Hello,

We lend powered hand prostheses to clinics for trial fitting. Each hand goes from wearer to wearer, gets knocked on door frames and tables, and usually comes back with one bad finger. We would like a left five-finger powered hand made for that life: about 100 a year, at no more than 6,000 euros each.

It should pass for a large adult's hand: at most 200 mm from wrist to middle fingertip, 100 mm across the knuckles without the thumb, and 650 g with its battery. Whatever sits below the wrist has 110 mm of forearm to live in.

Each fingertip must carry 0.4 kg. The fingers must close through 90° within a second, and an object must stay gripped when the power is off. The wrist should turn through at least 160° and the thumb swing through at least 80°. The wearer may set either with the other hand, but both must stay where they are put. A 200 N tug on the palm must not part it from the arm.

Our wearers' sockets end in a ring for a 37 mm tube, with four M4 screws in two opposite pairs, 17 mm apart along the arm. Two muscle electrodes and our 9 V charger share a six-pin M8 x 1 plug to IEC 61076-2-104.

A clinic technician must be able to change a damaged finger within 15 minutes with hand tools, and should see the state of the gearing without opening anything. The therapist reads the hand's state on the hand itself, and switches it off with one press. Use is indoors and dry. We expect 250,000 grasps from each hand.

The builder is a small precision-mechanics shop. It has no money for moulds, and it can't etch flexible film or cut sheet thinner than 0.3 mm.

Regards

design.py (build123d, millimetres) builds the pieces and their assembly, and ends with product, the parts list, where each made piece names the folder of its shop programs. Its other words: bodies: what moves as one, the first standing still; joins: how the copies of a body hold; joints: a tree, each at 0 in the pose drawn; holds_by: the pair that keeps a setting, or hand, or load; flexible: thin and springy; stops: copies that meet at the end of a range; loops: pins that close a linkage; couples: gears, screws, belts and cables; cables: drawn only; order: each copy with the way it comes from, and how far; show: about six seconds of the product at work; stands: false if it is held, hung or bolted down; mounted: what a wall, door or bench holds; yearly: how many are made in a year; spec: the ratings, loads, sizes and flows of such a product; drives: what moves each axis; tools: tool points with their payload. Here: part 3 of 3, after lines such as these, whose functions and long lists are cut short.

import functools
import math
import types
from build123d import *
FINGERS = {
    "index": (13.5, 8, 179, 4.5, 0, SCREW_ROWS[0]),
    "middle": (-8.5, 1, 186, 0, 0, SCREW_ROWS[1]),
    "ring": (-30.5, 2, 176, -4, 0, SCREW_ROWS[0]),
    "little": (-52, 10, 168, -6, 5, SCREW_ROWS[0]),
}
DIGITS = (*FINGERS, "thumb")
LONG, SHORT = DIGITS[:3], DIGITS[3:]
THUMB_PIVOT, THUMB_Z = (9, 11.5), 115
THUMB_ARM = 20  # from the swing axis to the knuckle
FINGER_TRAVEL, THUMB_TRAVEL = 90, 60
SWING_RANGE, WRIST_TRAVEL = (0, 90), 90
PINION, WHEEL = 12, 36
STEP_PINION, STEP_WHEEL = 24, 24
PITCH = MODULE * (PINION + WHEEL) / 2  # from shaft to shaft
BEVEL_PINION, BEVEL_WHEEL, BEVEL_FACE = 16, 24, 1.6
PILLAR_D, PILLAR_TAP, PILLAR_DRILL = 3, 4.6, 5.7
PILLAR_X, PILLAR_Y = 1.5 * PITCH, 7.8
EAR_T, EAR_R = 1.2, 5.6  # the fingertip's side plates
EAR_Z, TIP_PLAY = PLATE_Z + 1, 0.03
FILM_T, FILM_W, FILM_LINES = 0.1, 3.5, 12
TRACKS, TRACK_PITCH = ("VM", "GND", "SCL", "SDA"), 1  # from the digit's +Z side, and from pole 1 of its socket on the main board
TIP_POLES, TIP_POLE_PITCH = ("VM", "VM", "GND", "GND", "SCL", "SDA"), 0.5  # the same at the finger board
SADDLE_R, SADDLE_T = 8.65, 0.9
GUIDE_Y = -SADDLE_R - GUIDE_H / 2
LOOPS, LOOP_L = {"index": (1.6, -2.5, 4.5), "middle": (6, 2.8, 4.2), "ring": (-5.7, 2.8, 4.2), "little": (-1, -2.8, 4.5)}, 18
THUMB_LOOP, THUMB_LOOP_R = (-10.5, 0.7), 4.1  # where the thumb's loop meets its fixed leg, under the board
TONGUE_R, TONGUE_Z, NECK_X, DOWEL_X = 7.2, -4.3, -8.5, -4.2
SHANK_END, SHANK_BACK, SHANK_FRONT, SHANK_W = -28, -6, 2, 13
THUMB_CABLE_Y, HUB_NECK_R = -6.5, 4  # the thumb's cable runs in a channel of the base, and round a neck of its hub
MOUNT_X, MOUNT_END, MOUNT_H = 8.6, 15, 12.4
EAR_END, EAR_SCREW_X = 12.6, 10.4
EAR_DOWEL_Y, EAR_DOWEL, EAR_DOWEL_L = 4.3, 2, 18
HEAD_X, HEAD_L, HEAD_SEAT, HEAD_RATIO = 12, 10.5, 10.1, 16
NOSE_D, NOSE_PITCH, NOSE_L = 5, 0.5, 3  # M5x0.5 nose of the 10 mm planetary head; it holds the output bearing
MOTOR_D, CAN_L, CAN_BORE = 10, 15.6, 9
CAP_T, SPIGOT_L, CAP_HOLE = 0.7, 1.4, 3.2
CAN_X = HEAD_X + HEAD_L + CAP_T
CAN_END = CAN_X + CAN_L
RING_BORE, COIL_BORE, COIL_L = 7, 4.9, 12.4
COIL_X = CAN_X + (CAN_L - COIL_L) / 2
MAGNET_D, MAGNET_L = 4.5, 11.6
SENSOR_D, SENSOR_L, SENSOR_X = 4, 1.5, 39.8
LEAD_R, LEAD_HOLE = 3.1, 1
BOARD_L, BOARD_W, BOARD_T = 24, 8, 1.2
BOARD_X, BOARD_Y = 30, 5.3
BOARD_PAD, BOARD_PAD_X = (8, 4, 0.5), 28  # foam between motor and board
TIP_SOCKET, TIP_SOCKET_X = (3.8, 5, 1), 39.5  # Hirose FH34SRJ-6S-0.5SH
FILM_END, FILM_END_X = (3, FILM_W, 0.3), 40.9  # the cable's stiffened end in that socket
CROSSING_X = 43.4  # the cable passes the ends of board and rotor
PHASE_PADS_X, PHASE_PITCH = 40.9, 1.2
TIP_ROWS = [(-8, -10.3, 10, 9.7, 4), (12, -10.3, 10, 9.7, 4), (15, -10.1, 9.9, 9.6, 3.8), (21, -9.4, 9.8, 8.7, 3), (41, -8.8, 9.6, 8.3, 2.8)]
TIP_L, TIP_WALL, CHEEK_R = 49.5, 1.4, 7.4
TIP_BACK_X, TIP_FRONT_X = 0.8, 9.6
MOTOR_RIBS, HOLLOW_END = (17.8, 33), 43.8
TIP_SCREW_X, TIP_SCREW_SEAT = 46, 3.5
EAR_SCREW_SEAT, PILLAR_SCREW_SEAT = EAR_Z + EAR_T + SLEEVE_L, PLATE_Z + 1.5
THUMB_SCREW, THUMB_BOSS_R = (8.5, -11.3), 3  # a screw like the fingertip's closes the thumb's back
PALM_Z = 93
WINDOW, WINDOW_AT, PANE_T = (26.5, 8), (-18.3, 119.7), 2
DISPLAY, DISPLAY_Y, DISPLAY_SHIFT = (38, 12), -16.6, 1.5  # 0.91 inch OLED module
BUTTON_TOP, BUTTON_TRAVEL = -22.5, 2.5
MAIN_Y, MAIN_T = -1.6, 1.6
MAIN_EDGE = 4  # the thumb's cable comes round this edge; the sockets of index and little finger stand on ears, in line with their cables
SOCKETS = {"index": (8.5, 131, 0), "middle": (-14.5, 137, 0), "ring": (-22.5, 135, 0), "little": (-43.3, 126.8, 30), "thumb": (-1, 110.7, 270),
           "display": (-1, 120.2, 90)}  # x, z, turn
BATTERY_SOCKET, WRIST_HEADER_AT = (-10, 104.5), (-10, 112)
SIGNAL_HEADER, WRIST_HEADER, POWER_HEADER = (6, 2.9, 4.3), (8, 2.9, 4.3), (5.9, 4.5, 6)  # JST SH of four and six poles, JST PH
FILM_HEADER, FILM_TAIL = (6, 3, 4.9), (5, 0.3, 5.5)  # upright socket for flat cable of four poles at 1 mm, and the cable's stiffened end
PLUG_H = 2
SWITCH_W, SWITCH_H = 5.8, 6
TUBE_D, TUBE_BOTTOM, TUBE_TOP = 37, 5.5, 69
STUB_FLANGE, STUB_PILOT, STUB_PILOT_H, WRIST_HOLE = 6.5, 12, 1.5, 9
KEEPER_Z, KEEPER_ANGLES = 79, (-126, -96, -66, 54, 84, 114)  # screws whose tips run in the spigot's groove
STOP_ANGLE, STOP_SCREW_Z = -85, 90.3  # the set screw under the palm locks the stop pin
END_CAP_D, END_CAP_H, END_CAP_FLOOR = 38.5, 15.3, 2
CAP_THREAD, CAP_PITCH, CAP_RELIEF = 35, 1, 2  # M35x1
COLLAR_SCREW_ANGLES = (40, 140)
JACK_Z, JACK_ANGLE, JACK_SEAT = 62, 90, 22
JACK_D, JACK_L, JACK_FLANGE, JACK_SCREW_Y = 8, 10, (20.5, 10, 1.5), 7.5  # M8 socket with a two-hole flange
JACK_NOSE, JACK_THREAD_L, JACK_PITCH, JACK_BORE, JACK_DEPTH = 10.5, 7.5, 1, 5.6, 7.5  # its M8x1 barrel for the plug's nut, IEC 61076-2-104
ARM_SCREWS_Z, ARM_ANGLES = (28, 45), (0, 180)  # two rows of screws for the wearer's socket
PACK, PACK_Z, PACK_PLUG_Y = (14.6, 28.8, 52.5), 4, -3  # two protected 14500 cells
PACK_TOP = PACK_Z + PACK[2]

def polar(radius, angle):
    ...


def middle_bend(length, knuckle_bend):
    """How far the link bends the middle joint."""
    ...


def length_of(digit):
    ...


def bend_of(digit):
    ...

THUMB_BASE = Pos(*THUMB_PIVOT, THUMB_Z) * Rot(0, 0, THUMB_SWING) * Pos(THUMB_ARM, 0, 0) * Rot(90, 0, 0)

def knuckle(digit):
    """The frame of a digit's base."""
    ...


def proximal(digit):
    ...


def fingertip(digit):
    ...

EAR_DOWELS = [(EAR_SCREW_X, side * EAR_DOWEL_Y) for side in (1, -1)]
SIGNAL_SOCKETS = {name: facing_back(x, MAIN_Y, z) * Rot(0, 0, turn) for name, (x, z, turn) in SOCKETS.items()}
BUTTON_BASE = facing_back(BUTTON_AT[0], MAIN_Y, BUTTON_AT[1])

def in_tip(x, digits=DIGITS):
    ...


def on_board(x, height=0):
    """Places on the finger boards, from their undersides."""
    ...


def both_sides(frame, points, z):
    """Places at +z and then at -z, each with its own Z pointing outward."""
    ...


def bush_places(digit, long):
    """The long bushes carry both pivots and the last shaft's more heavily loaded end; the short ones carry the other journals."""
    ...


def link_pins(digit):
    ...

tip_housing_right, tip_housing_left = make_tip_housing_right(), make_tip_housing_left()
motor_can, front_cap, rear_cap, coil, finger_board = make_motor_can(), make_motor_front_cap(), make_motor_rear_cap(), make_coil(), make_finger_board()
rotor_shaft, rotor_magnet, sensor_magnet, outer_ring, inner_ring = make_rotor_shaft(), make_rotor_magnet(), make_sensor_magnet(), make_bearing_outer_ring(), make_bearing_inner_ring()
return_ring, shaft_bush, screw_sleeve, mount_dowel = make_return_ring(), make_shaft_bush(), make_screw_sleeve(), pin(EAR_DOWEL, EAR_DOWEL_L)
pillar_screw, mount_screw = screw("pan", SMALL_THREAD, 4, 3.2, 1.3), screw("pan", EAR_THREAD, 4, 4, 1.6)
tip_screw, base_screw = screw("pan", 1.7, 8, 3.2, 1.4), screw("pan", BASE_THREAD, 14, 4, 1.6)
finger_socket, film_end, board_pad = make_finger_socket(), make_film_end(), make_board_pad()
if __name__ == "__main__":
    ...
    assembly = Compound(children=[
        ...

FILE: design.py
        *[place * rotor_magnet for place in in_tip(CAN_X + (CAN_L - MAGNET_L) / 2)],  # Rotor magnet
        *[place * sensor_magnet for place in in_tip(SENSOR_X)],  # Sensor magnet
        *[place * finger_board for place in on_board(BOARD_X)],  # Finger board
        *[place * finger_socket for place in on_board(TIP_SOCKET_X, BOARD_T)],  # Finger socket
        *[place * film_end for place in on_board(FILM_END_X, BOARD_T + TIP_SOCKET[2] / 2)],  # Film end
        *[place * board_pad for place in on_board(BOARD_PAD_X)],  # Board pad
        *[fingertip(d) * tip_housing_right for d in DIGITS],  # Tip housing right
        *[fingertip(d) * tip_housing_left for d in DIGITS],  # Tip housing left
        *[fingertip(d) * Pos(x, y, -EAR_DOWEL_L / 2) * mount_dowel for d in DIGITS for x, y in EAR_DOWELS],  # Mount dowel
        *[place * screw_sleeve for d in DIGITS for place in both_sides(fingertip(d), [(EAR_SCREW_X, 0)], EAR_Z + EAR_T)],  # Screw sleeve
        *[place * mount_screw for d in DIGITS for place in both_sides(fingertip(d), [(EAR_SCREW_X, 0)], EAR_SCREW_SEAT)],  # Mount screw
        *[fingertip(d) * Pos(TIP_SCREW_X, 0, TIP_SCREW_SEAT) * tip_screw for d in DIGITS],  # Tip screw
        proximal("thumb") * Pos(*THUMB_SCREW, TIP_SCREW_SEAT) * tip_screw,  # Tip screw-6
    ])


# ---- The product

def copies_in(digit):
    """The names of one digit's copies. Pairs and fours list the +Z side first."""
    k = DIGITS.index(digit)
    size, j = ("Long", k) if digit in LONG else ("Short", k - len(LONG))
    housing, h = ("Thumb", 0) if digit == "thumb" else (size, j)
    some = lambda piece, index, count: [f"{piece}-{index * count + i + 1}" for i in range(count)]
    single = ("Knuckle gear", "Return ring", "Knuckle pin", "Gear dowel", "Base pin", "Last shaft", "Second shaft", "Step wheel", "Step shaft", "Joint shaft", "Bevel wheel", "Link pin",
              "Motor mount", "Bevel pinion", "Planetary case", "Planetary output", "Planetary sun", "Motor can", "Coil", "Motor front cap", "Motor rear cap", "Rotor shaft",
              "Rotor magnet", "Sensor magnet", "Finger board", "Tip housing right", "Tip housing left", "Tip screw", "Clutch hub", "Clutch spring", "Drag ring",
              "Finger socket", "Film end", "Board pad")
    names = {piece.lower().replace(" ", "_"): f"{piece}-{k + 1}" for piece in single}
    counts = [len(bush_places(d, False)) for d in DIGITS]
    pivots, shorts = some("Pivot bush", k, 5), numbered("Shaft bush", sum(counts[:k]) + 1, sum(counts[:k + 1]))
    return types.SimpleNamespace(
        **names, base="Thumb base-1" if digit == "thumb" else f"Knuckle base-{k + 1}", base_screws=some("Base screw", k, 2), link=f"{size} link-{j + 1}",
        plates=some(f"{size} plate", j, 2), housings=[f"{housing} housing {side}-{h + 1}" for side in ("right", "left")], pillars=some("Pillar", k, 2),
        right_bushes=pivots[:3] + shorts[:counts[k] // 2], left_bushes=pivots[3:] + shorts[counts[k] // 2:], pillar_screws=some("Pillar screw", k, 4),
        mount_dowels=some("Mount dowel", k, 2), sleeves=some("Screw sleeve", k, 2), mount_screws=some("Mount screw", k, 2),
        tip_plates=some("Thumb plate", 0, 2) if digit == "thumb" else some("Tip plate", k, 2),
        outer_rings=some("Bearing outer ring", k, 2), inner_rings=some("Bearing inner ring", k, 2), last_wheel=f"Wheel-{k + 1}", first_wheel=f"Wheel-{k + 1 + len(DIGITS)}",
        first_shaft=f"Step shaft-{k + 1}" if digit in LONG else f"First shaft-{j + 1}", shim=f"Shim-{k + 1}")


def numbered(piece, first, last):
    return [f"{piece}-{k}" for k in range(first, last + 1)]


def at(frame, *point):
    return [round(v, 4) for v in (frame * Pos(*point)).position]


def way(frame, *direction):
    return [round(v, 6) for v in ((frame * Pos(*direction)).position - frame.position).normalized()]


def gear_train(digit):
    """From the knuckle outward: each shaft's body, its pinion, its wheel, and its turns for one turn of the one before."""
    c, stage = copies_in(digit), WHEEL / PINION
    middle = [("second shaft", c.second_shaft, c.step_wheel, -stage), ("first shaft", c.first_shaft, c.first_wheel, -STEP_WHEEL / STEP_PINION)]
    return [("last shaft", c.last_shaft, c.last_wheel, stage), *(middle if digit in LONG else [("first shaft", c.first_shaft, c.first_wheel, -stage)]),
            ("joint shaft", c.joint_shaft, c.bevel_wheel, -stage)]


def digit_product(digit):
    """Bodies, joins, joints, gearing and the order of assembly of one digit."""
    c, length, bend, train = copies_in(digit), length_of(digit), bend_of(digit), gear_train(digit)
    base, first, tip = knuckle(digit), proximal(digit), fingertip(digit)
    root, travel = ("thumb base", THUMB_TRAVEL) if digit == "thumb" else ("palm", FINGER_TRAVEL)
    name = lambda part: f"{digit} {part}"
    across, back, outward, inward = way(base, 0, 0, 1), way(base, 0, 0, -1), way(tip, 1, 0, 0), way(tip, -1, 0, 0)
    hinge = lambda joint, on, moves, point, axis, **more: {"name": name(joint), "type": "hinge", "on": on, "moves": name(moves), "at": point, "axis": axis, **more}
    put = lambda copies, side, far=25: {"put": copies if isinstance(copies, list) else [copies], "from": side, "travel": far}
    group = lambda part, start, *steps: {"group": name(part), "steps": [{"put": [start]}, *steps]}
    built = lambda part: f"@{name(part)}"
    back_screw, guard = (["Tip screw-6"], ["Thumb guard-1"]) if digit == "thumb" else ([], [])

    bodies = {
        name("proximal"): [*c.plates, *c.pillars, *c.right_bushes, *c.left_bushes, *c.housings, *c.pillar_screws, *back_screw],
        name("tip"): [*c.tip_plates, c.link_pin, c.motor_mount, c.planetary_case, c.motor_can, c.return_ring, c.coil, c.motor_front_cap, c.motor_rear_cap, *c.outer_rings,
                      c.drag_ring, c.finger_board, c.finger_socket, c.film_end, c.board_pad, c.tip_housing_right, c.tip_housing_left, *c.mount_dowels, *c.sleeves,
                      *c.mount_screws, c.tip_screw],
        name("link"): [c.link],
        name("output"): [c.planetary_output, c.bevel_pinion],
        name("rotor"): [c.rotor_shaft, c.rotor_magnet, c.sensor_magnet, *c.inner_rings, c.planetary_sun],
        **{name(body): [shaft, gear] for body, shaft, gear, ratio in train[:-1]},
        name("joint shaft"): [c.joint_shaft, c.bevel_wheel, c.clutch_hub, c.clutch_spring, c.shim],  # one body, for the clutch slips only in a knock
    }
    pressed = [(c.knuckle_pin, c.base), (c.knuckle_pin, c.knuckle_gear), (c.gear_dowel, c.base), (c.base_pin, c.base),
               *[(copy, plate) for plate, bushes in zip(c.plates, (c.right_bushes, c.left_bushes)) for copy in (*bushes, *c.pillars)],
               *[(shaft, gear) for body, shaft, gear, ratio in train[:-1]], (c.joint_shaft, c.clutch_hub), (c.link_pin, c.tip_plates[1]), (c.film_end, c.finger_socket),
               # Push fits with retaining compound, drawn size on size; the bevel pinion is driven by its flat
               (c.planetary_output, c.bevel_pinion), *[(ring, c.rotor_shaft) for ring in c.inner_rings], (c.planetary_sun, c.rotor_shaft)]
    glued = [(c.return_ring, c.motor_can), (c.coil, c.return_ring), (c.rotor_magnet, c.rotor_shaft), (c.sensor_magnet, c.rotor_shaft),
             (c.motor_front_cap, c.motor_can), (c.motor_rear_cap, c.motor_can), (c.motor_front_cap, c.planetary_case),
             (c.outer_rings[0], c.motor_front_cap), (c.outer_rings[1], c.motor_rear_cap), (c.drag_ring, c.motor_can), (c.board_pad, c.finger_board),
             *[(dowel, c.motor_mount) for dowel in c.mount_dowels], *[(copy, c.base) for copy in guard]]
    joins = [*[[a, b, "press"] for a, b in pressed], *[[a, b, "glue"] for a, b in glued], [c.finger_socket, c.finger_board, "solder"]]
    base_eye, tip_eye = ([round(v, 4) for v in point] for point in link_pins(digit))
    joints = [
        # The range is the controller's. At each full opening it creeps on until the gear plate's notch meets the base pin, and takes its zero anew;
        # from switching on until then it goes slowly, by its current limit. So neither a slip of the clutch nor a move without power leaves the count wrong
        hinge("knuckle", root, "proximal", at(base, 0, 0, 0), across, range=[-bend, travel - bend]),
        hinge("middle joint", name("proximal"), "tip", at(tip, 0, 0, 0), across),
        hinge("link", root, "link", base_eye, across),
        *[hinge(body, name("proximal"), body, at(first, (k + 1) * PITCH, 0, 0), across) for k, (body, *rest) in enumerate(train[:-1])],
        hinge("joint shaft", name("tip"), "joint shaft", at(tip, 0, 0, 0), across),
        hinge("output", name("tip"), "output", at(tip, HEAD_X, 0, 0), outward),
        hinge("rotor", name("tip"), "rotor", at(tip, CAN_X, 0, 0), outward),
    ]
    couples, driver, driving_gear, turns = [], name("knuckle"), c.knuckle_gear, 1
    for body, shaft, gear, ratio in train:
        if body == "joint shaft":  # counted from the fingertip, which the link bends too, at a rate that varies: its mean is taken
            ratio -= middle_bend(length, travel) / travel / turns
        couples.append({"follows": name(body), "drive": driver, "ratio": round(ratio, 5), "between": [shaft, driving_gear]})
        driver, driving_gear, turns = name(body), gear, turns * ratio
    couples += [{"follows": name("output"), "drive": driver, "ratio": -BEVEL_WHEEL / BEVEL_PINION, "between": [c.bevel_pinion, c.bevel_wheel]},
                {"follows": name("rotor"), "drive": name("output"), "ratio": HEAD_RATIO, "between": [c.planetary_sun, c.planetary_output], "unit": True}]

    stack = [built("first shaft"), built("joint shaft"), *[built("second shaft")] * (digit in LONG), built("last shaft")]
    order = [
        group("rotor", c.rotor_shaft, put(c.rotor_magnet, outward), put([c.inner_rings[0], c.outer_rings[0]], inward), put([c.inner_rings[1], c.outer_rings[1]], outward)),
        group("motor", c.motor_can, put(c.return_ring, outward), put(c.drag_ring, outward), put(c.coil, outward), put(c.motor_front_cap, inward),
              put(built("rotor"), outward), put(c.motor_rear_cap, outward), put(c.sensor_magnet, outward)),
        group("drive", c.motor_mount, put([c.planetary_case, c.planetary_output, c.planetary_sun], outward), put(built("motor"), outward), put(c.bevel_pinion, inward),
              put(c.mount_dowels, across)),
        *[group(body, shaft, put(gear, across if body == "last shaft" else back)) for body, shaft, gear, ratio in train[:-1]],
        group("joint shaft", c.joint_shaft, *[put(copy, across) for copy in (c.shim, c.clutch_spring, c.bevel_wheel, c.clutch_hub)]),
        group("board", c.finger_board, put(c.finger_socket, way(tip, 0, 1, 0)), put(c.board_pad, way(tip, 0, -1, 0)), put(c.film_end, outward)),
        group("base", c.base, put(c.gear_dowel, across), put(c.knuckle_gear, across), put(c.knuckle_pin, across), *[put(copy, across) for copy in guard]),
        group("right plate", c.plates[0], put(c.right_bushes, across)),
        group("link plate", c.tip_plates[1], put(c.link_pin, back)),
        # The cage is whole, and is greased and run in, before a housing goes on
        group("digit", c.plates[1], put(c.left_bushes, back), put(c.pillars, across), put(built("base"), across), *[put(shaft, across) for shaft in stack],
              put(built("right plate"), across), put(c.link, back), put(c.base_pin, back), put(c.housings[1], back), put(c.pillar_screws[2:], back),
              put(c.housings[0], across), put(c.pillar_screws[:2] + back_screw, across), put(built("drive"), outward), put(built("link plate"), back),
              put(c.tip_plates[0], across), put(c.tip_housing_left, back), put(c.sleeves[1], back), put(c.mount_screws[1], back), put(built("board"), across),
              put(c.tip_housing_right, across), put(c.sleeves[0], across), put([c.mount_screws[0], c.tip_screw], across)),
    ]
    return dict(bodies=bodies, joins=joins, joints=joints, couples=couples, order=order,
                loops=[{"between": [name("link"), name("tip")], "at": tip_eye, "axis": across}],
                fixed=[c.base, c.knuckle_gear, c.knuckle_pin, c.gear_dowel, c.base_pin, *guard],
                drives=[{"joint": name("knuckle"), "by": [c.coil, c.rotor_magnet], "rated": RATED, "peak": PEAK, "speed": 120 if digit in LONG else 130, "brake": False}],
                tools=[{"on": c.tip_housing_right, "at": at(tip, TIP_L - 8, TIP_ROWS[-1][2], 0), "payload_kg": 0.4}])


def stop(body, frame, point, direction):
    """A point on a cable's way."""
    return [body, at(frame, *point), way(frame, *direction)]


def finger_loop(finger, z):
    """From the knuckle into the palm, and round the loop, which rolls 14 mm up its legs as the finger closes."""
    base, plug_frame, down = ("palm", knuckle(finger)), ("palm", SIGNAL_SOCKETS[finger]), (-1, 0, 0)
    beside, height, radius = LOOPS[finger]
    drift = -0.02 * beside
    return [stop(*base, (0, GUIDE_Y, z), down), stop(*base, (-4, -8.1, z), (-1, 0.33, 0)), stop(*base, (-12, SHANK_BACK - 0.8, z), down),
            stop(*base, (SHANK_END - 2, SHANK_BACK - 0.8, z), down), stop(*plug_frame, (beside - z, 0, height), (0, -1, 0)),
            stop(*plug_frame, (0.7 * beside - z, -LOOP_L, height), (drift, -1, 0)), stop(*plug_frame, (0.55 * beside - z, -LOOP_L - radius, height + radius), (drift, 0, 1)),
            stop(*plug_frame, (0.4 * beside - z, -LOOP_L, height + 2 * radius), (drift, 1, 0))]


def thumb_loop(z):
    """From the knuckle through the base's channel, where the cable takes a quarter twist, round the hub's neck and the loop, and round the board's edge."""
    base, (x, y), neck = ("thumb base", THUMB_BASE), THUMB_LOOP, HUB_NECK_R + 0.2
    palm = lambda point, rise, direction: stop("palm", Pos(0, 0, THUMB_Z + THUMB_CABLE_Y + z), (*point, rise), (*direction, 0))
    across, up = polar(z, 42)
    return [stop("thumb base", knuckle("thumb"), (0, GUIDE_Y, z), (-1, 0, 0)), stop(*base, (*polar(GUIDE_Y, 78), z), (-1, 0.2, 0)),
            stop(*base, (NECK_X - 1, THUMB_CABLE_Y - 0.7 + up, 1.9 + across), (-1, 0.13 + 0.12 * z, 0.4 - 0.09 * z)),
            stop(*base, (-THUMB_ARM, THUMB_CABLE_Y + z, neck), (-1, 0, 0)), palm((THUMB_PIVOT[0], THUMB_PIVOT[1] - neck), 0, (-1, 0)),
            palm((x, y + 2 * THUMB_LOOP_R), 0, (-1, 0)), palm((x - THUMB_LOOP_R, y + THUMB_LOOP_R), 0, (0, -1)), palm((x, y), 0, (1, 0)),
            palm((MAIN_EDGE - 0.2, y), 1.5, (1, 0)), palm((MAIN_EDGE + 1.8, y - 2), 1.5, (0, -1)), palm((MAIN_EDGE + 1.8, -8), 2.2, (0, -1))]


def flex_cable(digit, line):
    """One line of a digit's amber cable, counted from its +Z edge: from its pole on the finger board, down the digit's back, to its track's pole on the main board."""
    # It has one layer of 12 um rolled, annealed copper in its middle plane; the two power tracks are 1.1 wide. It plugs in at both ends, is taped to the motor can, and
    # slides in its slot and over both saddles: 28 mm in a finger, 27 in the thumb with its swing. Where it moves it bends at R4 or more, 40 thicknesses, which strains
    # the copper by 0.15%. In the palm and the thumb's base it is slit between its tracks.
    z, pole = (FILM_W - FILM_T) * (0.5 - line / (FILM_LINES - 1)), line * len(TIP_POLES) // FILM_LINES
    start, end = TIP_POLE_PITCH * ((len(TIP_POLES) - 1) / 2 - pole), TRACK_PITCH * (TRACKS.index(TIP_POLES[pole]) - (len(TRACKS) - 1) / 2)
    tip, first, plug_frame = (f"{digit} tip", fingertip(digit)), (f"{digit} proximal", proximal(digit)), ("palm", SIGNAL_SOCKETS[digit])
    down, tail_top, on_can, mouth = (-1, 0, 0), 1 + FILM_TAIL[2], -MOTOR_D / 2 - FILM_T, BOARD_Y + BOARD_T + TIP_SOCKET[2] / 2
    side = 1 if digit == "thumb" else -1
    route = [stop(*tip, (FILM_END_X + FILM_END[0] / 2, mouth, start), (1, 0, 0)), stop(*tip, (CROSSING_X, mouth - 1, start), BACK), stop(*tip, (CROSSING_X, on_can + 3.5, z), BACK),
             stop(*tip, (CROSSING_X - 3.5, on_can, z), down), stop(*tip, (MOTOR_RIBS[1] - 8, on_can, z), down), stop(*tip, (MOUNT_END, -7.8, z), (-1, -0.33, 0)),
             stop(*tip, (SADDLE_R + 1.5, GUIDE_Y, z), down), stop(*tip, (TIP_BACK_X + 2, GUIDE_Y, z), down), stop(*first, (length_of(digit) - 1, GUIDE_Y, z), down),
             stop(*first, (PILLAR_X + 9, GUIDE_Y, z), down), stop(*first, (PILLAR_X, -PILLAR_Y - PILLAR_D / 2 - 2 * FILM_T, z), down), stop(*first, (PILLAR_X - 9, GUIDE_Y, z), down),
             *([stop(*first, (0, GUIDE_Y, z), down), *thumb_loop(z)] if digit == "thumb" else finger_loop(digit, z)),
             stop(*plug_frame, (-z, 3.5 * side, tail_top + 3.3), (0, -side, 0)), stop(*plug_frame, (end, 0, tail_top), DOWN)]
    return {"d": FILM_T, "finish": "#c8902c plastic", "through": route}


def phase_lead(digit, k):
    tip = (f"{digit} tip", fingertip(digit))
    return {"d": 0.25, "finish": "copper", "through": [stop(*tip, (COIL_X + COIL_L, LEAD_R + 0.2, 0.28 * k), (1, 0, 0)),
                                                       stop(*tip, (CAN_END + CAP_T, LEAD_R + 0.1, 0.28 * k), (1, 0, 0)), stop(*tip, (PHASE_PADS_X, BOARD_Y, PHASE_PITCH * k), FRONT)]}


def wrist_cables():
    """The battery pair and the socket's six-core lead up the wrist's axis, and the display's lead."""
    world, socket_back, ceiling = Location(), JACK_SEAT - JACK_L, PALM_Z - STUB_FLANGE
    wrist, palm = (lambda point, direction: stop("wrist", world, point, direction)), (lambda point, direction: stop("palm", world, point, direction))
    power_h, signal_top = POWER_HEADER[2] + PLUG_H, MAIN_Y - SIGNAL_HEADER[2] - PLUG_H
    (x, z), (ex, ez), (dx, dz, _) = BATTERY_SOCKET, WRIST_HEADER_AT, SOCKETS["display"]
    # A loop of one and a half turns in the spigot takes the wrist's twist, and lets the pack come out to be unplugged
    loop = lambda s: [wrist((*polar(7.5 + 0.7 * s, angle), 72 + angle / 90), (*polar(1, angle + 90), 0.085)) for angle in range(0, 541, 90)]
    # The socket's lead lies once round the pack's plug, so that the socket comes 40 mm out of the tube
    slack = [wrist((-5.5, 3.5, JACK_Z - 1), (-1, -0.5, -0.1)), *[wrist((*polar(11, angle), JACK_Z - 1.5), (*polar(1, angle + 90), 0)) for angle in (210, 270, 330)],
             wrist((6, 2.5, JACK_Z + 1.5), (-1, 0.2, 0.6))]
    return [
        *[{"d": 1.3, "finish": colour, "through": [wrist((s, PACK_PLUG_Y, PACK_TOP + power_h), UP), wrist((2.6 + s, PACK_PLUG_Y - 1.4 - 0.5 * s, 70.3), (0.9, -0.1, 0.5)), *loop(s),
                                                   palm((-3.6, -5 - 0.8 * s, 79.8), (0.9, -0.1, 0.45)), palm((0, -1.3 - s, ceiling + 1), UP),
                                                   palm((-s, -1.5, 97), UP), palm((0.3 - s, -8, z - 1.5 - s), (0, -1, 0.15)),
                                                   palm((x + 5 - s, MAIN_Y - power_h - 5, z - s), (-1, 0, 0)), palm((x - s, MAIN_Y - power_h, z), FRONT)]}
          for s, colour in ((1, "red plastic"), (-1, "black plastic"))],
        {"d": 2, "finish": "grey plastic", "through": [wrist((0, socket_back, JACK_Z), BACK), *slack, wrist((0, 1.8, JACK_Z + 11), UP), palm((0, 1.8, ceiling), UP), palm((1.9, 0.9, 97), UP),
                                                       palm((3.8, -6.5, 105.5), (0, -1, 0.35)), palm((ex + 6.5, signal_top - 6.8, ez - 3), (-1, 0, 0.3)), palm((ex, signal_top, ez), FRONT)]},
        {"d": 1, "finish": "grey plastic", "through": [palm((WINDOW_AT[0] - 15, DISPLAY_Y + 2.7, WINDOW_AT[1]), FRONT), palm((WINDOW_AT[0] - 12.5, DISPLAY_Y + 6.2, WINDOW_AT[1] - 4), (0.6, 0, -1)),
                                                       palm((WINDOW_AT[0] - 3, signal_top - 3.7, ez - 0.7), (1, 0, 0)),  # under the loops of ring and middle finger
                                                       palm((dx - 4, signal_top - 3.7, dz - 3.2), (1, 0, 0.7)), palm((dx, signal_top, dz), FRONT)]},
    ]


def made(piece, material, finish, **more):
    return {piece: {"folder": piece.lower().replace(" ", "_"), "material": material, "finish": finish, **more}}


def thread(male, d, pitch, start, end):
    return {"male": male, "d": d, "pitch": pitch, "from": list(start), "to": list(end)}


# A drive's speed is that of free closing, at which the finger board governs the rotor by its Hall sensors; its torques are for the moment of tightening.
# The drag ring then holds the rated load without current. The controller keeps the fingers' joint press on the thumb within what the thumb holds so.
# Clutch: the springs are squeezed 0.45 mm to 98 N. Greased (0.12), on radii of 3 and 1.65 mm, it slips at 55 mN m, where the peak torque asks about 35.
# That is 2.2 N m at a long knuckle and 1.8 at a short one, and under 800 MPa in the last teeth, however fast the knock.
RATED, PEAK = 0.55, 0.68
PLANETARY = f"planetary gearbox 10 mm, {HEAD_RATIO}:1, two stages, input 15000 rpm intermittent (12000 continuous), output 0.05 N m intermittent (0.03 continuous), M5x0.5 nose"
BEARING = "ball bearing 681X, 1.5x4x1.2"
SWITCH = "latching push switch 5.8 mm, 2.5 mm travel, 3.5 N, 30 V 0.1 A"
FILM = "flat flexible cable for moving use, polyimide 0.1 x 3.5, 4 tracks of 12 um rolled copper, 1 A"
HINGE = "torque hinge insert 1 N m, winged barrel 8x9.5, shaft 4 with a flat"
UP, DOWN, BACK, FRONT = [0, 0, 1], [0, 0, -1], [0, -1, 0], [0, 1, 0]
parts = {digit: digit_product(digit) for digit in DIGITS}
from_digits = lambda key, digits=DIGITS: [item for digit in digits for item in parts[digit][key]]
outward = lambda copies, angles: [{"put": [copy], "from": [*polar(1, angle), 0], "travel": 20} for copy, angle in zip(copies, angles)]
knuckles = lambda *angles: {f"{digit} knuckle": angle for digit, angle in zip(DIGITS, angles)}

product = {
    "name": "Five-finger powered hand prosthesis",
    "yearly": 100,
    "pieces": {
        **{name: piece for size in ("Tip", "Long", "Short", "Thumb") for side in ("right", "left")
           for name, piece in made(f"{size} housing {side}", "PETG", "clear").items()},
        **made("Palm chassis", "PETG", "white plastic"),
        **made("Back cover", "PETG", "white plastic"),
        **made("Thumb guard", "PETG", "dark grey plastic"),
        **made("Button", "PETG", "white plastic"),
        **made("Window", "acrylic", "#0a0a0c plastic"),
        **made("Wrist collar", "PETG", "#1c1c1e plastic"),
        **made("Battery carrier", "PETG", "#1c1c1e plastic"),
        **made("Wrist stub", "aluminium 6061-T6", "black anodised"),  # stub and tube are hard anodised, for they run on each other
        **made("Wrist tube", "aluminium 6061-T6", "black anodised", threads=[thread(True, CAP_THREAD, CAP_PITCH, (0, 0, TUBE_BOTTOM), (0, 0, END_CAP_H - CAP_RELIEF))]),
        **made("End cap", "aluminium 6061-T6", "black anodised", threads=[thread(False, CAP_THREAD, CAP_PITCH, (0, 0, END_CAP_H), (0, 0, END_CAP_FLOOR + CAP_RELIEF))]),
        **made("Nut bar", "aluminium 6061-T6", "aluminium"),
        **made("Knuckle base", "aluminium 7075-T6", "aluminium"),
        **made("Thumb base", "aluminium 7075-T6", "dark grey anodised"),
        **made("Motor mount", "aluminium 7075-T6", "aluminium"),
        **made("Motor can", "stainless steel 303", "stainless steel"),
        **made("Drag ring", "bearing steel 100Cr6", "blackened steel"),
        **made("Motor front cap", "aluminium 6061-T6", "aluminium"),
        **made("Motor rear cap", "phenolic laminate", "#3a2a20 plastic"),
        **{name: piece for gear in ("Joint shaft", "Step shaft", "First shaft", "Second shaft", "Last shaft", "Wheel", "Step wheel", "Knuckle gear")
           for name, piece in made(gear, "alloy steel 42CrMo4", "blackened steel").items()},
        **{name: piece for pin_name in ("Knuckle pin", "Link pin", "Base pin") for name, piece in made(pin_name, "alloy steel 42CrMo4", "blackened steel").items()},
        **{name: piece for strip in ("Long plate", "Short plate", "Tip plate", "Thumb plate", "Long link", "Short link")
           for name, piece in made(strip, "stainless spring steel 301", "stainless steel").items()},
        **made("Pillar", "stainless steel 303", "stainless steel"),
        **made("Screw sleeve", "stainless steel 303", "stainless steel"),
        **made("Base sleeve", "stainless steel 303", "stainless steel"),
        **made("Clutch hub", "phosphor bronze", "bronze"),
        **made("Pivot bush", "phosphor bronze", "bronze"),
        **made("Shaft bush", "phosphor bronze", "bronze"),
        **made("Finger board", "FR4", "green plastic"),
        **made("Main board", "FR4", "green plastic"),
        # This shop etches no film and cuts no sheet under 0.3, so coil and ring come from a maker of frameless stators
        "Coil": {"bought": "three-phase motor coil on rolled polyimide film, 76 turns a phase, 7.9 ohm, 7.4 V 0.7 A peak", "material": "copper", "finish": "copper", "grams": 1.1},
        "Return ring": {"bought": "bonded stack of 0.2 mm electrical steel rings, 9x7x3, with two detent ribs", "material": "steel", "finish": "steel", "grams": 0.57},
        "Rotor magnet": {"bought": "NdFeB N42SH ring magnet 4.5x1.5x11.6, two poles across", "material": "steel", "finish": "nickel", "grams": 1.22},
        "Sensor magnet": {"bought": "NdFeB ring magnet 4x1.5x1.5, two poles across", "material": "steel", "finish": "nickel", "grams": 0.12},
        "Rotor shaft": {"bought": "hardened ground shaft 1.5x22.5", "material": "stainless steel 420", "finish": "steel", "grams": 0.3},
        "Bearing outer ring": {"bought": BEARING, "material": "steel", "finish": "steel", "grams": 0.06},
        "Bearing inner ring": {"bought": BEARING, "material": "steel", "finish": "steel", "grams": 0.04},
        "Planetary case": {"bought": PLANETARY, "material": "steel", "finish": "blackened steel", "grams": 2.4, "threads": [thread(True, NOSE_D, NOSE_PITCH, (0, 0, 0), (0, 0, -NOSE_L))]},
        "Planetary output": {"bought": PLANETARY, "material": "steel", "finish": "steel", "grams": 1.8},
        "Planetary sun": {"bought": PLANETARY, "material": "steel", "finish": "steel", "grams": 0.05},
        "Bevel pinion": {"bought": "hardened bevel gear, module 0.4, 16 teeth, 2 mm D bore", "material": "steel", "finish": "steel", "grams": 0.55},
        "Bevel wheel": {"bought": "hardened bevel gear, module 0.4, 24 teeth, ground bore 4 H7 and faces", "material": "steel", "finish": "steel", "grams": 0.5},
        "Clutch spring": {"bought": "five disc springs 6x3.2x0.3 in series, 2.25 free", "material": "spring steel", "finish": "blackened steel", "grams": 0.24, "flexible": True},
        "Shim": {"bought": "shim washer DIN 988 3x6x0.3", "material": "spring steel", "finish": "steel", "grams": 0.05},
        "Gear dowel": {"bought": "ISO2338 3x6"},
        "Stop pin": {"bought": "ISO2338 3x8"},
        "Mount dowel": {"bought": "ISO2338 2x18"},
        "Pillar screw": {"bought": "ISO7045 M1.6x4"},
        "Mount screw": {"bought": "ISO7045 M2x4"},
        "Hub screw": {"bought": "ISO4026 M3x4"},
        "Stop screw": {"bought": "ISO4026 M2.5x5", "finish": "steel"},
        "Socket screw": {"bought": "ISO7045 M2x5"},
        "Tip screw": {"bought": "TAPPING 1.7x8"},
        "Base screw": {"bought": "ISO7045 M2x14"},
        "Palm screw": {"bought": "ISO7045 M2x5"},
        "Stub screw": {"bought": "ISO4762 M3x8"},
        "Keeper screw": {"bought": "ISO10642 M2.5x6"},
        "Collar screw": {"bought": "ISO10642 M2.5x5"},
        "Carrier screw": {"bought": "ISO7380 M4x8", "finish": "stainless steel"},
        "Palm insert": {"bought": "INSERT M2x3"},
        "Stub insert": {"bought": "INSERT M3x4"},
        "Socket insert": {"bought": "INSERT M2x3"},
        "Hinge barrel": {"bought": HINGE, "material": "steel", "finish": "zinc steel", "grams": 3.4},
        "Hinge shaft": {"bought": HINGE, "material": "steel", "finish": "steel", "grams": 2.7},
        # 90 Shore, squeezed by 17.5% in grooves packed with silicone grease: the two press some 540 N, and at a friction of 0.2 to 0.3 turn at 1.3 to 2 N m
        "Friction ring": {"bought": "ORING 24x2", "material": "rubber NBR"},
        "Battery pad": {"bought": "self-adhesive foam pad 10x3", "material": "foam", "finish": "black rubber", "grams": 0.05},
        "Cable bush": {"bought": "nylon cable bush 7x9x8, flanged", "material": "PA6", "finish": "white plastic", "grams": 0.3},
        "Battery": {"bought": "Li-ion battery pack 2S 14500, 7.4 V 800 mAh 3 A, with protection, balancing and thermistor cut-out on its own board, JST PH header", "finish": "blue plastic", "grams": 42},

        "Wrist socket": {"bought": "M8 socket with two-hole flange, 6 pins, 1.5 A", "material": "brass", "finish": "nickel", "grams": 5,
                         "threads": [thread(True, JACK_D, JACK_PITCH, (0, 0, JACK_NOSE - JACK_THREAD_L), (0, 0, JACK_NOSE))]},
        "Display": {"bought": "OLED display module 0.91 inch, 128x32, 3.3 V 20 mA", "finish": "black plastic", "grams": 2.5},
        "Film socket": {"bought": "FFC socket TE 84982-4, upright, 4 poles at 1 mm, 1 A", "material": "PA6", "finish": "black plastic", "grams": 0.15},
        "Film tail": {"bought": f"stiffened end 5 x 0.3 of a {FILM}", "material": "PET", "finish": "#c8902c plastic", "grams": 0.013},
        "Finger socket": {"bought": "FPC socket Hirose FH34SRJ-6S-0.5SH, locking, contacts on both sides, 6 poles of 0.5 A, in pairs 1 A", "material": "PA6",
                          "finish": "#e8e0c8 plastic", "grams": 0.03},
        "Film end": {"bought": f"stiffened end 3.5 x 0.3 of a {FILM}", "material": "PET", "finish": "#c8902c plastic", "grams": 0.005},
        "Board pad": {"bought": "self-adhesive foam pad 8x4x0.5", "material": "foam", "finish": "black rubber", "grams": 0.005},
        "Signal socket": {"bought": "JST SH header BM04B-SRSS-TB, 4 poles, 1 A", "material": "PA6", "finish": "#e8e0c8 plastic", "grams": 0.1},
        "Signal plug": {"bought": "JST SH plug SHR-04V-S, 4 poles, 1 A", "material": "PA6", "finish": "white plastic", "grams": 0.05},
        "Wrist header": {"bought": "JST SH header BM06B-SRSS-TB, 6 poles, 1 A", "material": "PA6", "finish": "#e8e0c8 plastic", "grams": 0.13},
        "Wrist plug": {"bought": "JST SH plug SHR-06V-S, 6 poles, 1 A", "material": "PA6", "finish": "white plastic", "grams": 0.07},
        "Battery socket": {"bought": "JST PH header B2B-PH-K, 2 poles, 2 A", "material": "PA6", "finish": "#e8e0c8 plastic", "grams": 0.2},
        "Battery plug": {"bought": "JST PH plug PHR-2, 2 poles, 2 A", "material": "PA6", "finish": "white plastic", "grams": 0.1},
        "Power switch": {"bought": SWITCH, "finish": "black plastic", "grams": 0.3},
        "Switch plunger": {"bought": SWITCH, "finish": "blue plastic", "grams": 0.1},
    },
    "bodies": {
        "wrist": ["Wrist tube-1"],
        "palm": ["Palm chassis-1", "Back cover-1", "Window-1", "Display-1", "Main board-1", "Power switch-1", "Battery socket-1", "Battery plug-1", "Wrist stub-1",
                 "Wrist header-1", "Wrist plug-1", "Signal socket-1", "Signal plug-1", "Stop pin-1", "Stop screw-1", "Cable bush-1", "Hinge barrel-1",
                 *numbered("Keeper screw", 1, 6), *numbered("Stub screw", 1, 3), *numbered("Stub insert", 1, 3), *numbered("Palm insert", 1, 6), *numbered("Palm screw", 1, 6),
                 *numbered("Film socket", 1, 5), *numbered("Film tail", 1, 5), *numbered("Base screw", 1, 8), *numbered("Base sleeve", 1, 8), *from_digits("fixed", FINGERS)],
        "button": ["Button-1", "Switch plunger-1"],
        "thumb base": ["Hinge shaft-1", "Hub screw-1", *from_digits("fixed", ["thumb"])],
        **{body: copies for digit in DIGITS for body, copies in parts[digit]["bodies"].items()},
    },
    "joins": [
        # The inserts are melted in with a hot tip
        *[[copy, "Palm chassis-1", "press"] for copy in (*numbered("Stub insert", 1, 3), *numbered("Palm insert", 1, 6))],
        *[[copy, "Wrist collar-1", "press"] for copy in numbered("Socket insert", 1, 2)],
        *[[copy, "Palm chassis-1", "glue"] for copy in numbered("Base sleeve", 1, 8)],
        *[[copy, "Main board-1", "solder"] for copy in ("Power switch-1", "Battery socket-1", "Wrist header-1", "Signal socket-1", *numbered("Film socket", 1, 5))],
        # The plugs are held by their housings' friction ribs
        *[[f"Film tail-{k}", f"Film socket-{k}", "press"] for k in range(1, 6)], ["Signal plug-1", "Signal socket-1", "press"],
        ["Wrist plug-1", "Wrist header-1", "press"], ["Battery plug-1", "Battery socket-1", "press"], ["Battery plug-2", "Battery-1", "press"],
        ["Stop pin-1", "Wrist stub-1", "press"], ["Hinge barrel-1", "Palm chassis-1", "glue"],
        ["Button-1", "Switch plunger-1", "glue"], ["Display-1", "Back cover-1", "glue"], ["Window-1", "Display-1", "glue"], ["Battery pad-1", "End cap-1", "glue"],
        *from_digits("joins"),
    ],
    "joints": [
        {"name": "wrist turn", "type": "hinge", "on": "wrist", "moves": "palm", "at": [0, 0, TUBE_TOP], "axis": UP, "range": [-WRIST_TRAVEL, WRIST_TRAVEL],
         "holds_by": ["Friction ring-1", "Wrist stub-1"]},
        {"name": "thumb swing", "type": "hinge", "on": "palm", "moves": "thumb base", "at": [*THUMB_PIVOT, THUMB_Z], "axis": UP, "range": list(SWING_RANGE),
         "holds_by": ["Hinge barrel-1", "Hinge shaft-1"]},  # 11 N at the open thumb's tip swings it; the rated load asks 0.35 N m
        {"name": "button", "type": "slide", "on": "palm", "moves": "button", "at": at(BUTTON_BASE, 0, 0, SWITCH_H), "axis": FRONT, "range": [0, BUTTON_TRAVEL],
         "holds_by": ["Power switch-1", "Switch plunger-1"]},
        *from_digits("joints"),
    ],
    "stops": [*[{"joint": "wrist turn", "at": angle, "between": ["Stop pin-1", "Wrist tube-1"]} for angle in (-WRIST_TRAVEL, WRIST_TRAVEL)],
              *[{"joint": "thumb swing", "at": angle, "between": ["Thumb base-1", "Palm chassis-1"]} for angle in SWING_RANGE],
              {"joint": "button", "at": BUTTON_TRAVEL, "between": ["Switch plunger-1", "Power switch-1"]}],
    "loops": from_digits("loops"),
    "couples": from_digits("couples"),
    "drives": from_digits("drives"),
    "tools": from_digits("tools"),
    # Rails: the pack gives 7.4 V, 3 A, through the battery pair and a 2 A fuse. The button switches the transistor that feeds VM (7.4 V; the controller shares
    # out 1.8 A at most, and tightens the digits three at a time), so it cuts all motors; a regulator makes 3.3 V, 0.1 A from VM. Each amber cable carries VM (0.7 A),
    # ground and the two bus lines to a finger board, which makes its own 3.3 V, whose driver feeds the coil by three leads and whose two Hall sensors count the
    # rotor's turns. No switched brakes. The wrist socket's six cores are the two electrodes (3.3 V through a resettable fuse, ground, two signals, each clamped, pulled down
    # and filtered) and a 9 V adapter with its return. That feeds the main board's two-cell charger (0.28 A, 8.4 V); the controller senses it, and holds the digits still.
    # The display's lead has four cores.
    "cables": [*[flex_cable(digit, line) for digit in DIGITS for line in range(FILM_LINES)],
               *[phase_lead(digit, k) for digit in DIGITS for k in (-1, 0, 1)],
               *wrist_cables()],
    # Each cable is laid and soldered before the housing or cover over it is closed, and the plugs hang on their cables. The wrist lead's loop is drawn out through
    # tube and collar, soldered to the socket outside, and pushed back as the socket goes straight in
    "order": [
        *from_digits("order"),
        {"group": "electronics", "steps": [{"put": ["Main board-1"]},
                                           {"put": ["Battery socket-1", "Wrist header-1", "Signal socket-1", *numbered("Film socket", 1, 5)], "from": BACK, "travel": 15},
                                           {"put": ["Power switch-1", "Switch plunger-1"], "from": BACK, "travel": 15}, {"put": ["Button-1"], "from": BACK, "travel": 15}]},
        {"group": "cover", "steps": [{"put": ["Back cover-1"]}, {"put": ["Display-1"], "from": FRONT, "travel": 20}, {"put": ["Window-1"], "from": BACK, "travel": 10}]},
        {"group": "stub", "steps": [{"put": ["Wrist stub-1"]}, {"put": ["Stop pin-1"], "from": UP, "travel": 15}, {"put": ["Cable bush-1"], "from": UP, "travel": 15},
                                    *outward(["Stop screw-1"], [STOP_ANGLE])]},
        {"group": "hand", "steps": [
            {"put": ["Palm chassis-1"]},
            {"put": numbered("Stub insert", 1, 3), "from": DOWN, "travel": 15},
            {"put": numbered("Palm insert", 1, 6), "from": BACK, "travel": 30},
            {"put": numbered("Base sleeve", 1, 8), "from": BACK, "travel": 30},  # bonded against a gauge in each socket
            *[step for d in FINGERS for step in ({"put": [f"@{d} digit"], "from": way(knuckle(d), 1, 0, 0), "travel": 130},
                                                 {"put": copies_in(d).base_screws, "from": BACK, "travel": 25})],
            {"put": ["@thumb digit"], "from": way(THUMB_BASE, 1, 0, 0), "travel": 40},
            {"put": ["Hinge barrel-1", "Hinge shaft-1"], "from": DOWN, "travel": 35},
            {"put": ["Hub screw-1"], "from": way(THUMB_BASE, 0, 0, -1), "travel": 20},
            {"put": ["@stub"], "from": DOWN, "travel": 20},
            {"put": numbered("Stub screw", 1, 3), "from": DOWN, "travel": 35},
            {"put": ["@electronics"], "from": BACK, "travel": 35},
            {"put": numbered("Palm screw", 1, 3), "from": BACK, "travel": 30},
            {"put": ["Battery plug-1", "Wrist plug-1", "Signal plug-1", *numbered("Film tail", 1, 5)], "from": BACK, "travel": 30},
            {"put": ["@cover"], "from": BACK, "travel": 25},
            {"put": numbered("Palm screw", 4, 6), "from": BACK, "travel": 20}]},
        {"group": "carrier", "steps": [{"put": ["Battery carrier-1"]}, *outward(numbered("Nut bar", 1, 2), ARM_ANGLES)]},
        {"group": "collar", "steps": [{"put": ["Wrist collar-1"]}, *outward(numbered("Socket insert", 1, 2), [JACK_ANGLE] * 2)]},
        {"group": "pack", "steps": [{"put": ["Battery-1"]}, {"put": ["Battery plug-2"], "from": UP, "travel": 10}]},
        {"group": "cap", "steps": [{"put": ["End cap-1"]}, {"put": ["Battery pad-1"], "from": UP, "travel": 20}]},
        {"put": ["Wrist tube-1"]},
        *[{"put": [ring], "from": UP, "travel": 20} for ring in numbered("Friction ring", 1, 2)],
        {"put": ["@hand"], "from": UP, "travel": 30},
        *outward(numbered("Keeper screw", 1, 6), KEEPER_ANGLES),
        {"put": ["@collar"], "from": DOWN, "travel": 85},
        *outward([*numbered("Collar screw", 1, 2), "Wrist socket-1", *numbered("Socket screw", 1, 2)], [*COLLAR_SCREW_ANGLES, *[JACK_ANGLE] * 3]),
        {"put": ["@carrier"], "from": DOWN, "travel": 60},
        *outward(numbered("Carrier screw", 1, 4), [angle for angle in ARM_ANGLES for z in ARM_SCREWS_Z]),
        {"put": ["@pack"], "from": DOWN, "travel": 70},
        {"put": ["@cap"], "from": DOWN, "travel": 20},
    ],
    "show": [
        {"move": {"thumb swing": 60, "wrist turn": 50}, "seconds": 1},
        {"move": knuckles(30, 25, 20, 15, 4), "seconds": 1},
        {"move": {**knuckles(0, 0, 0, 0, -28), "thumb swing": 0}, "seconds": 1},
        {"move": knuckles(85, 85, 85, 75, 10), "seconds": 1.2},
        {"move": {**knuckles(0, 85, 85, 75, 10), "wrist turn": -40}, "seconds": 1},
        {"move": {**knuckles(0, 0, 0, 0, 0), "wrist turn": 0}, "seconds": 1},
    ],
    "stands": False,
    # The socket that is printed for each wearer ends in a 37 mm ring with four steel sleeves, 4 long. With the cap off it slides up the tube, and the four side screws,
    # then M4x12, clamp sleeves and tube wall to the nut bars: 200 N of pull and the wrist's 2 N m put 60 N on each. The cap carries none of it, and only closes the
    # battery's room. The socket is left out, and the tube is taken as held
    "mounted": ["Wrist tube-1"],
    "spec": {"grams": 530, "volts": 7.4, "watts": 15, "mates": [["Wrist socket-1", "M8x1"]]},
}
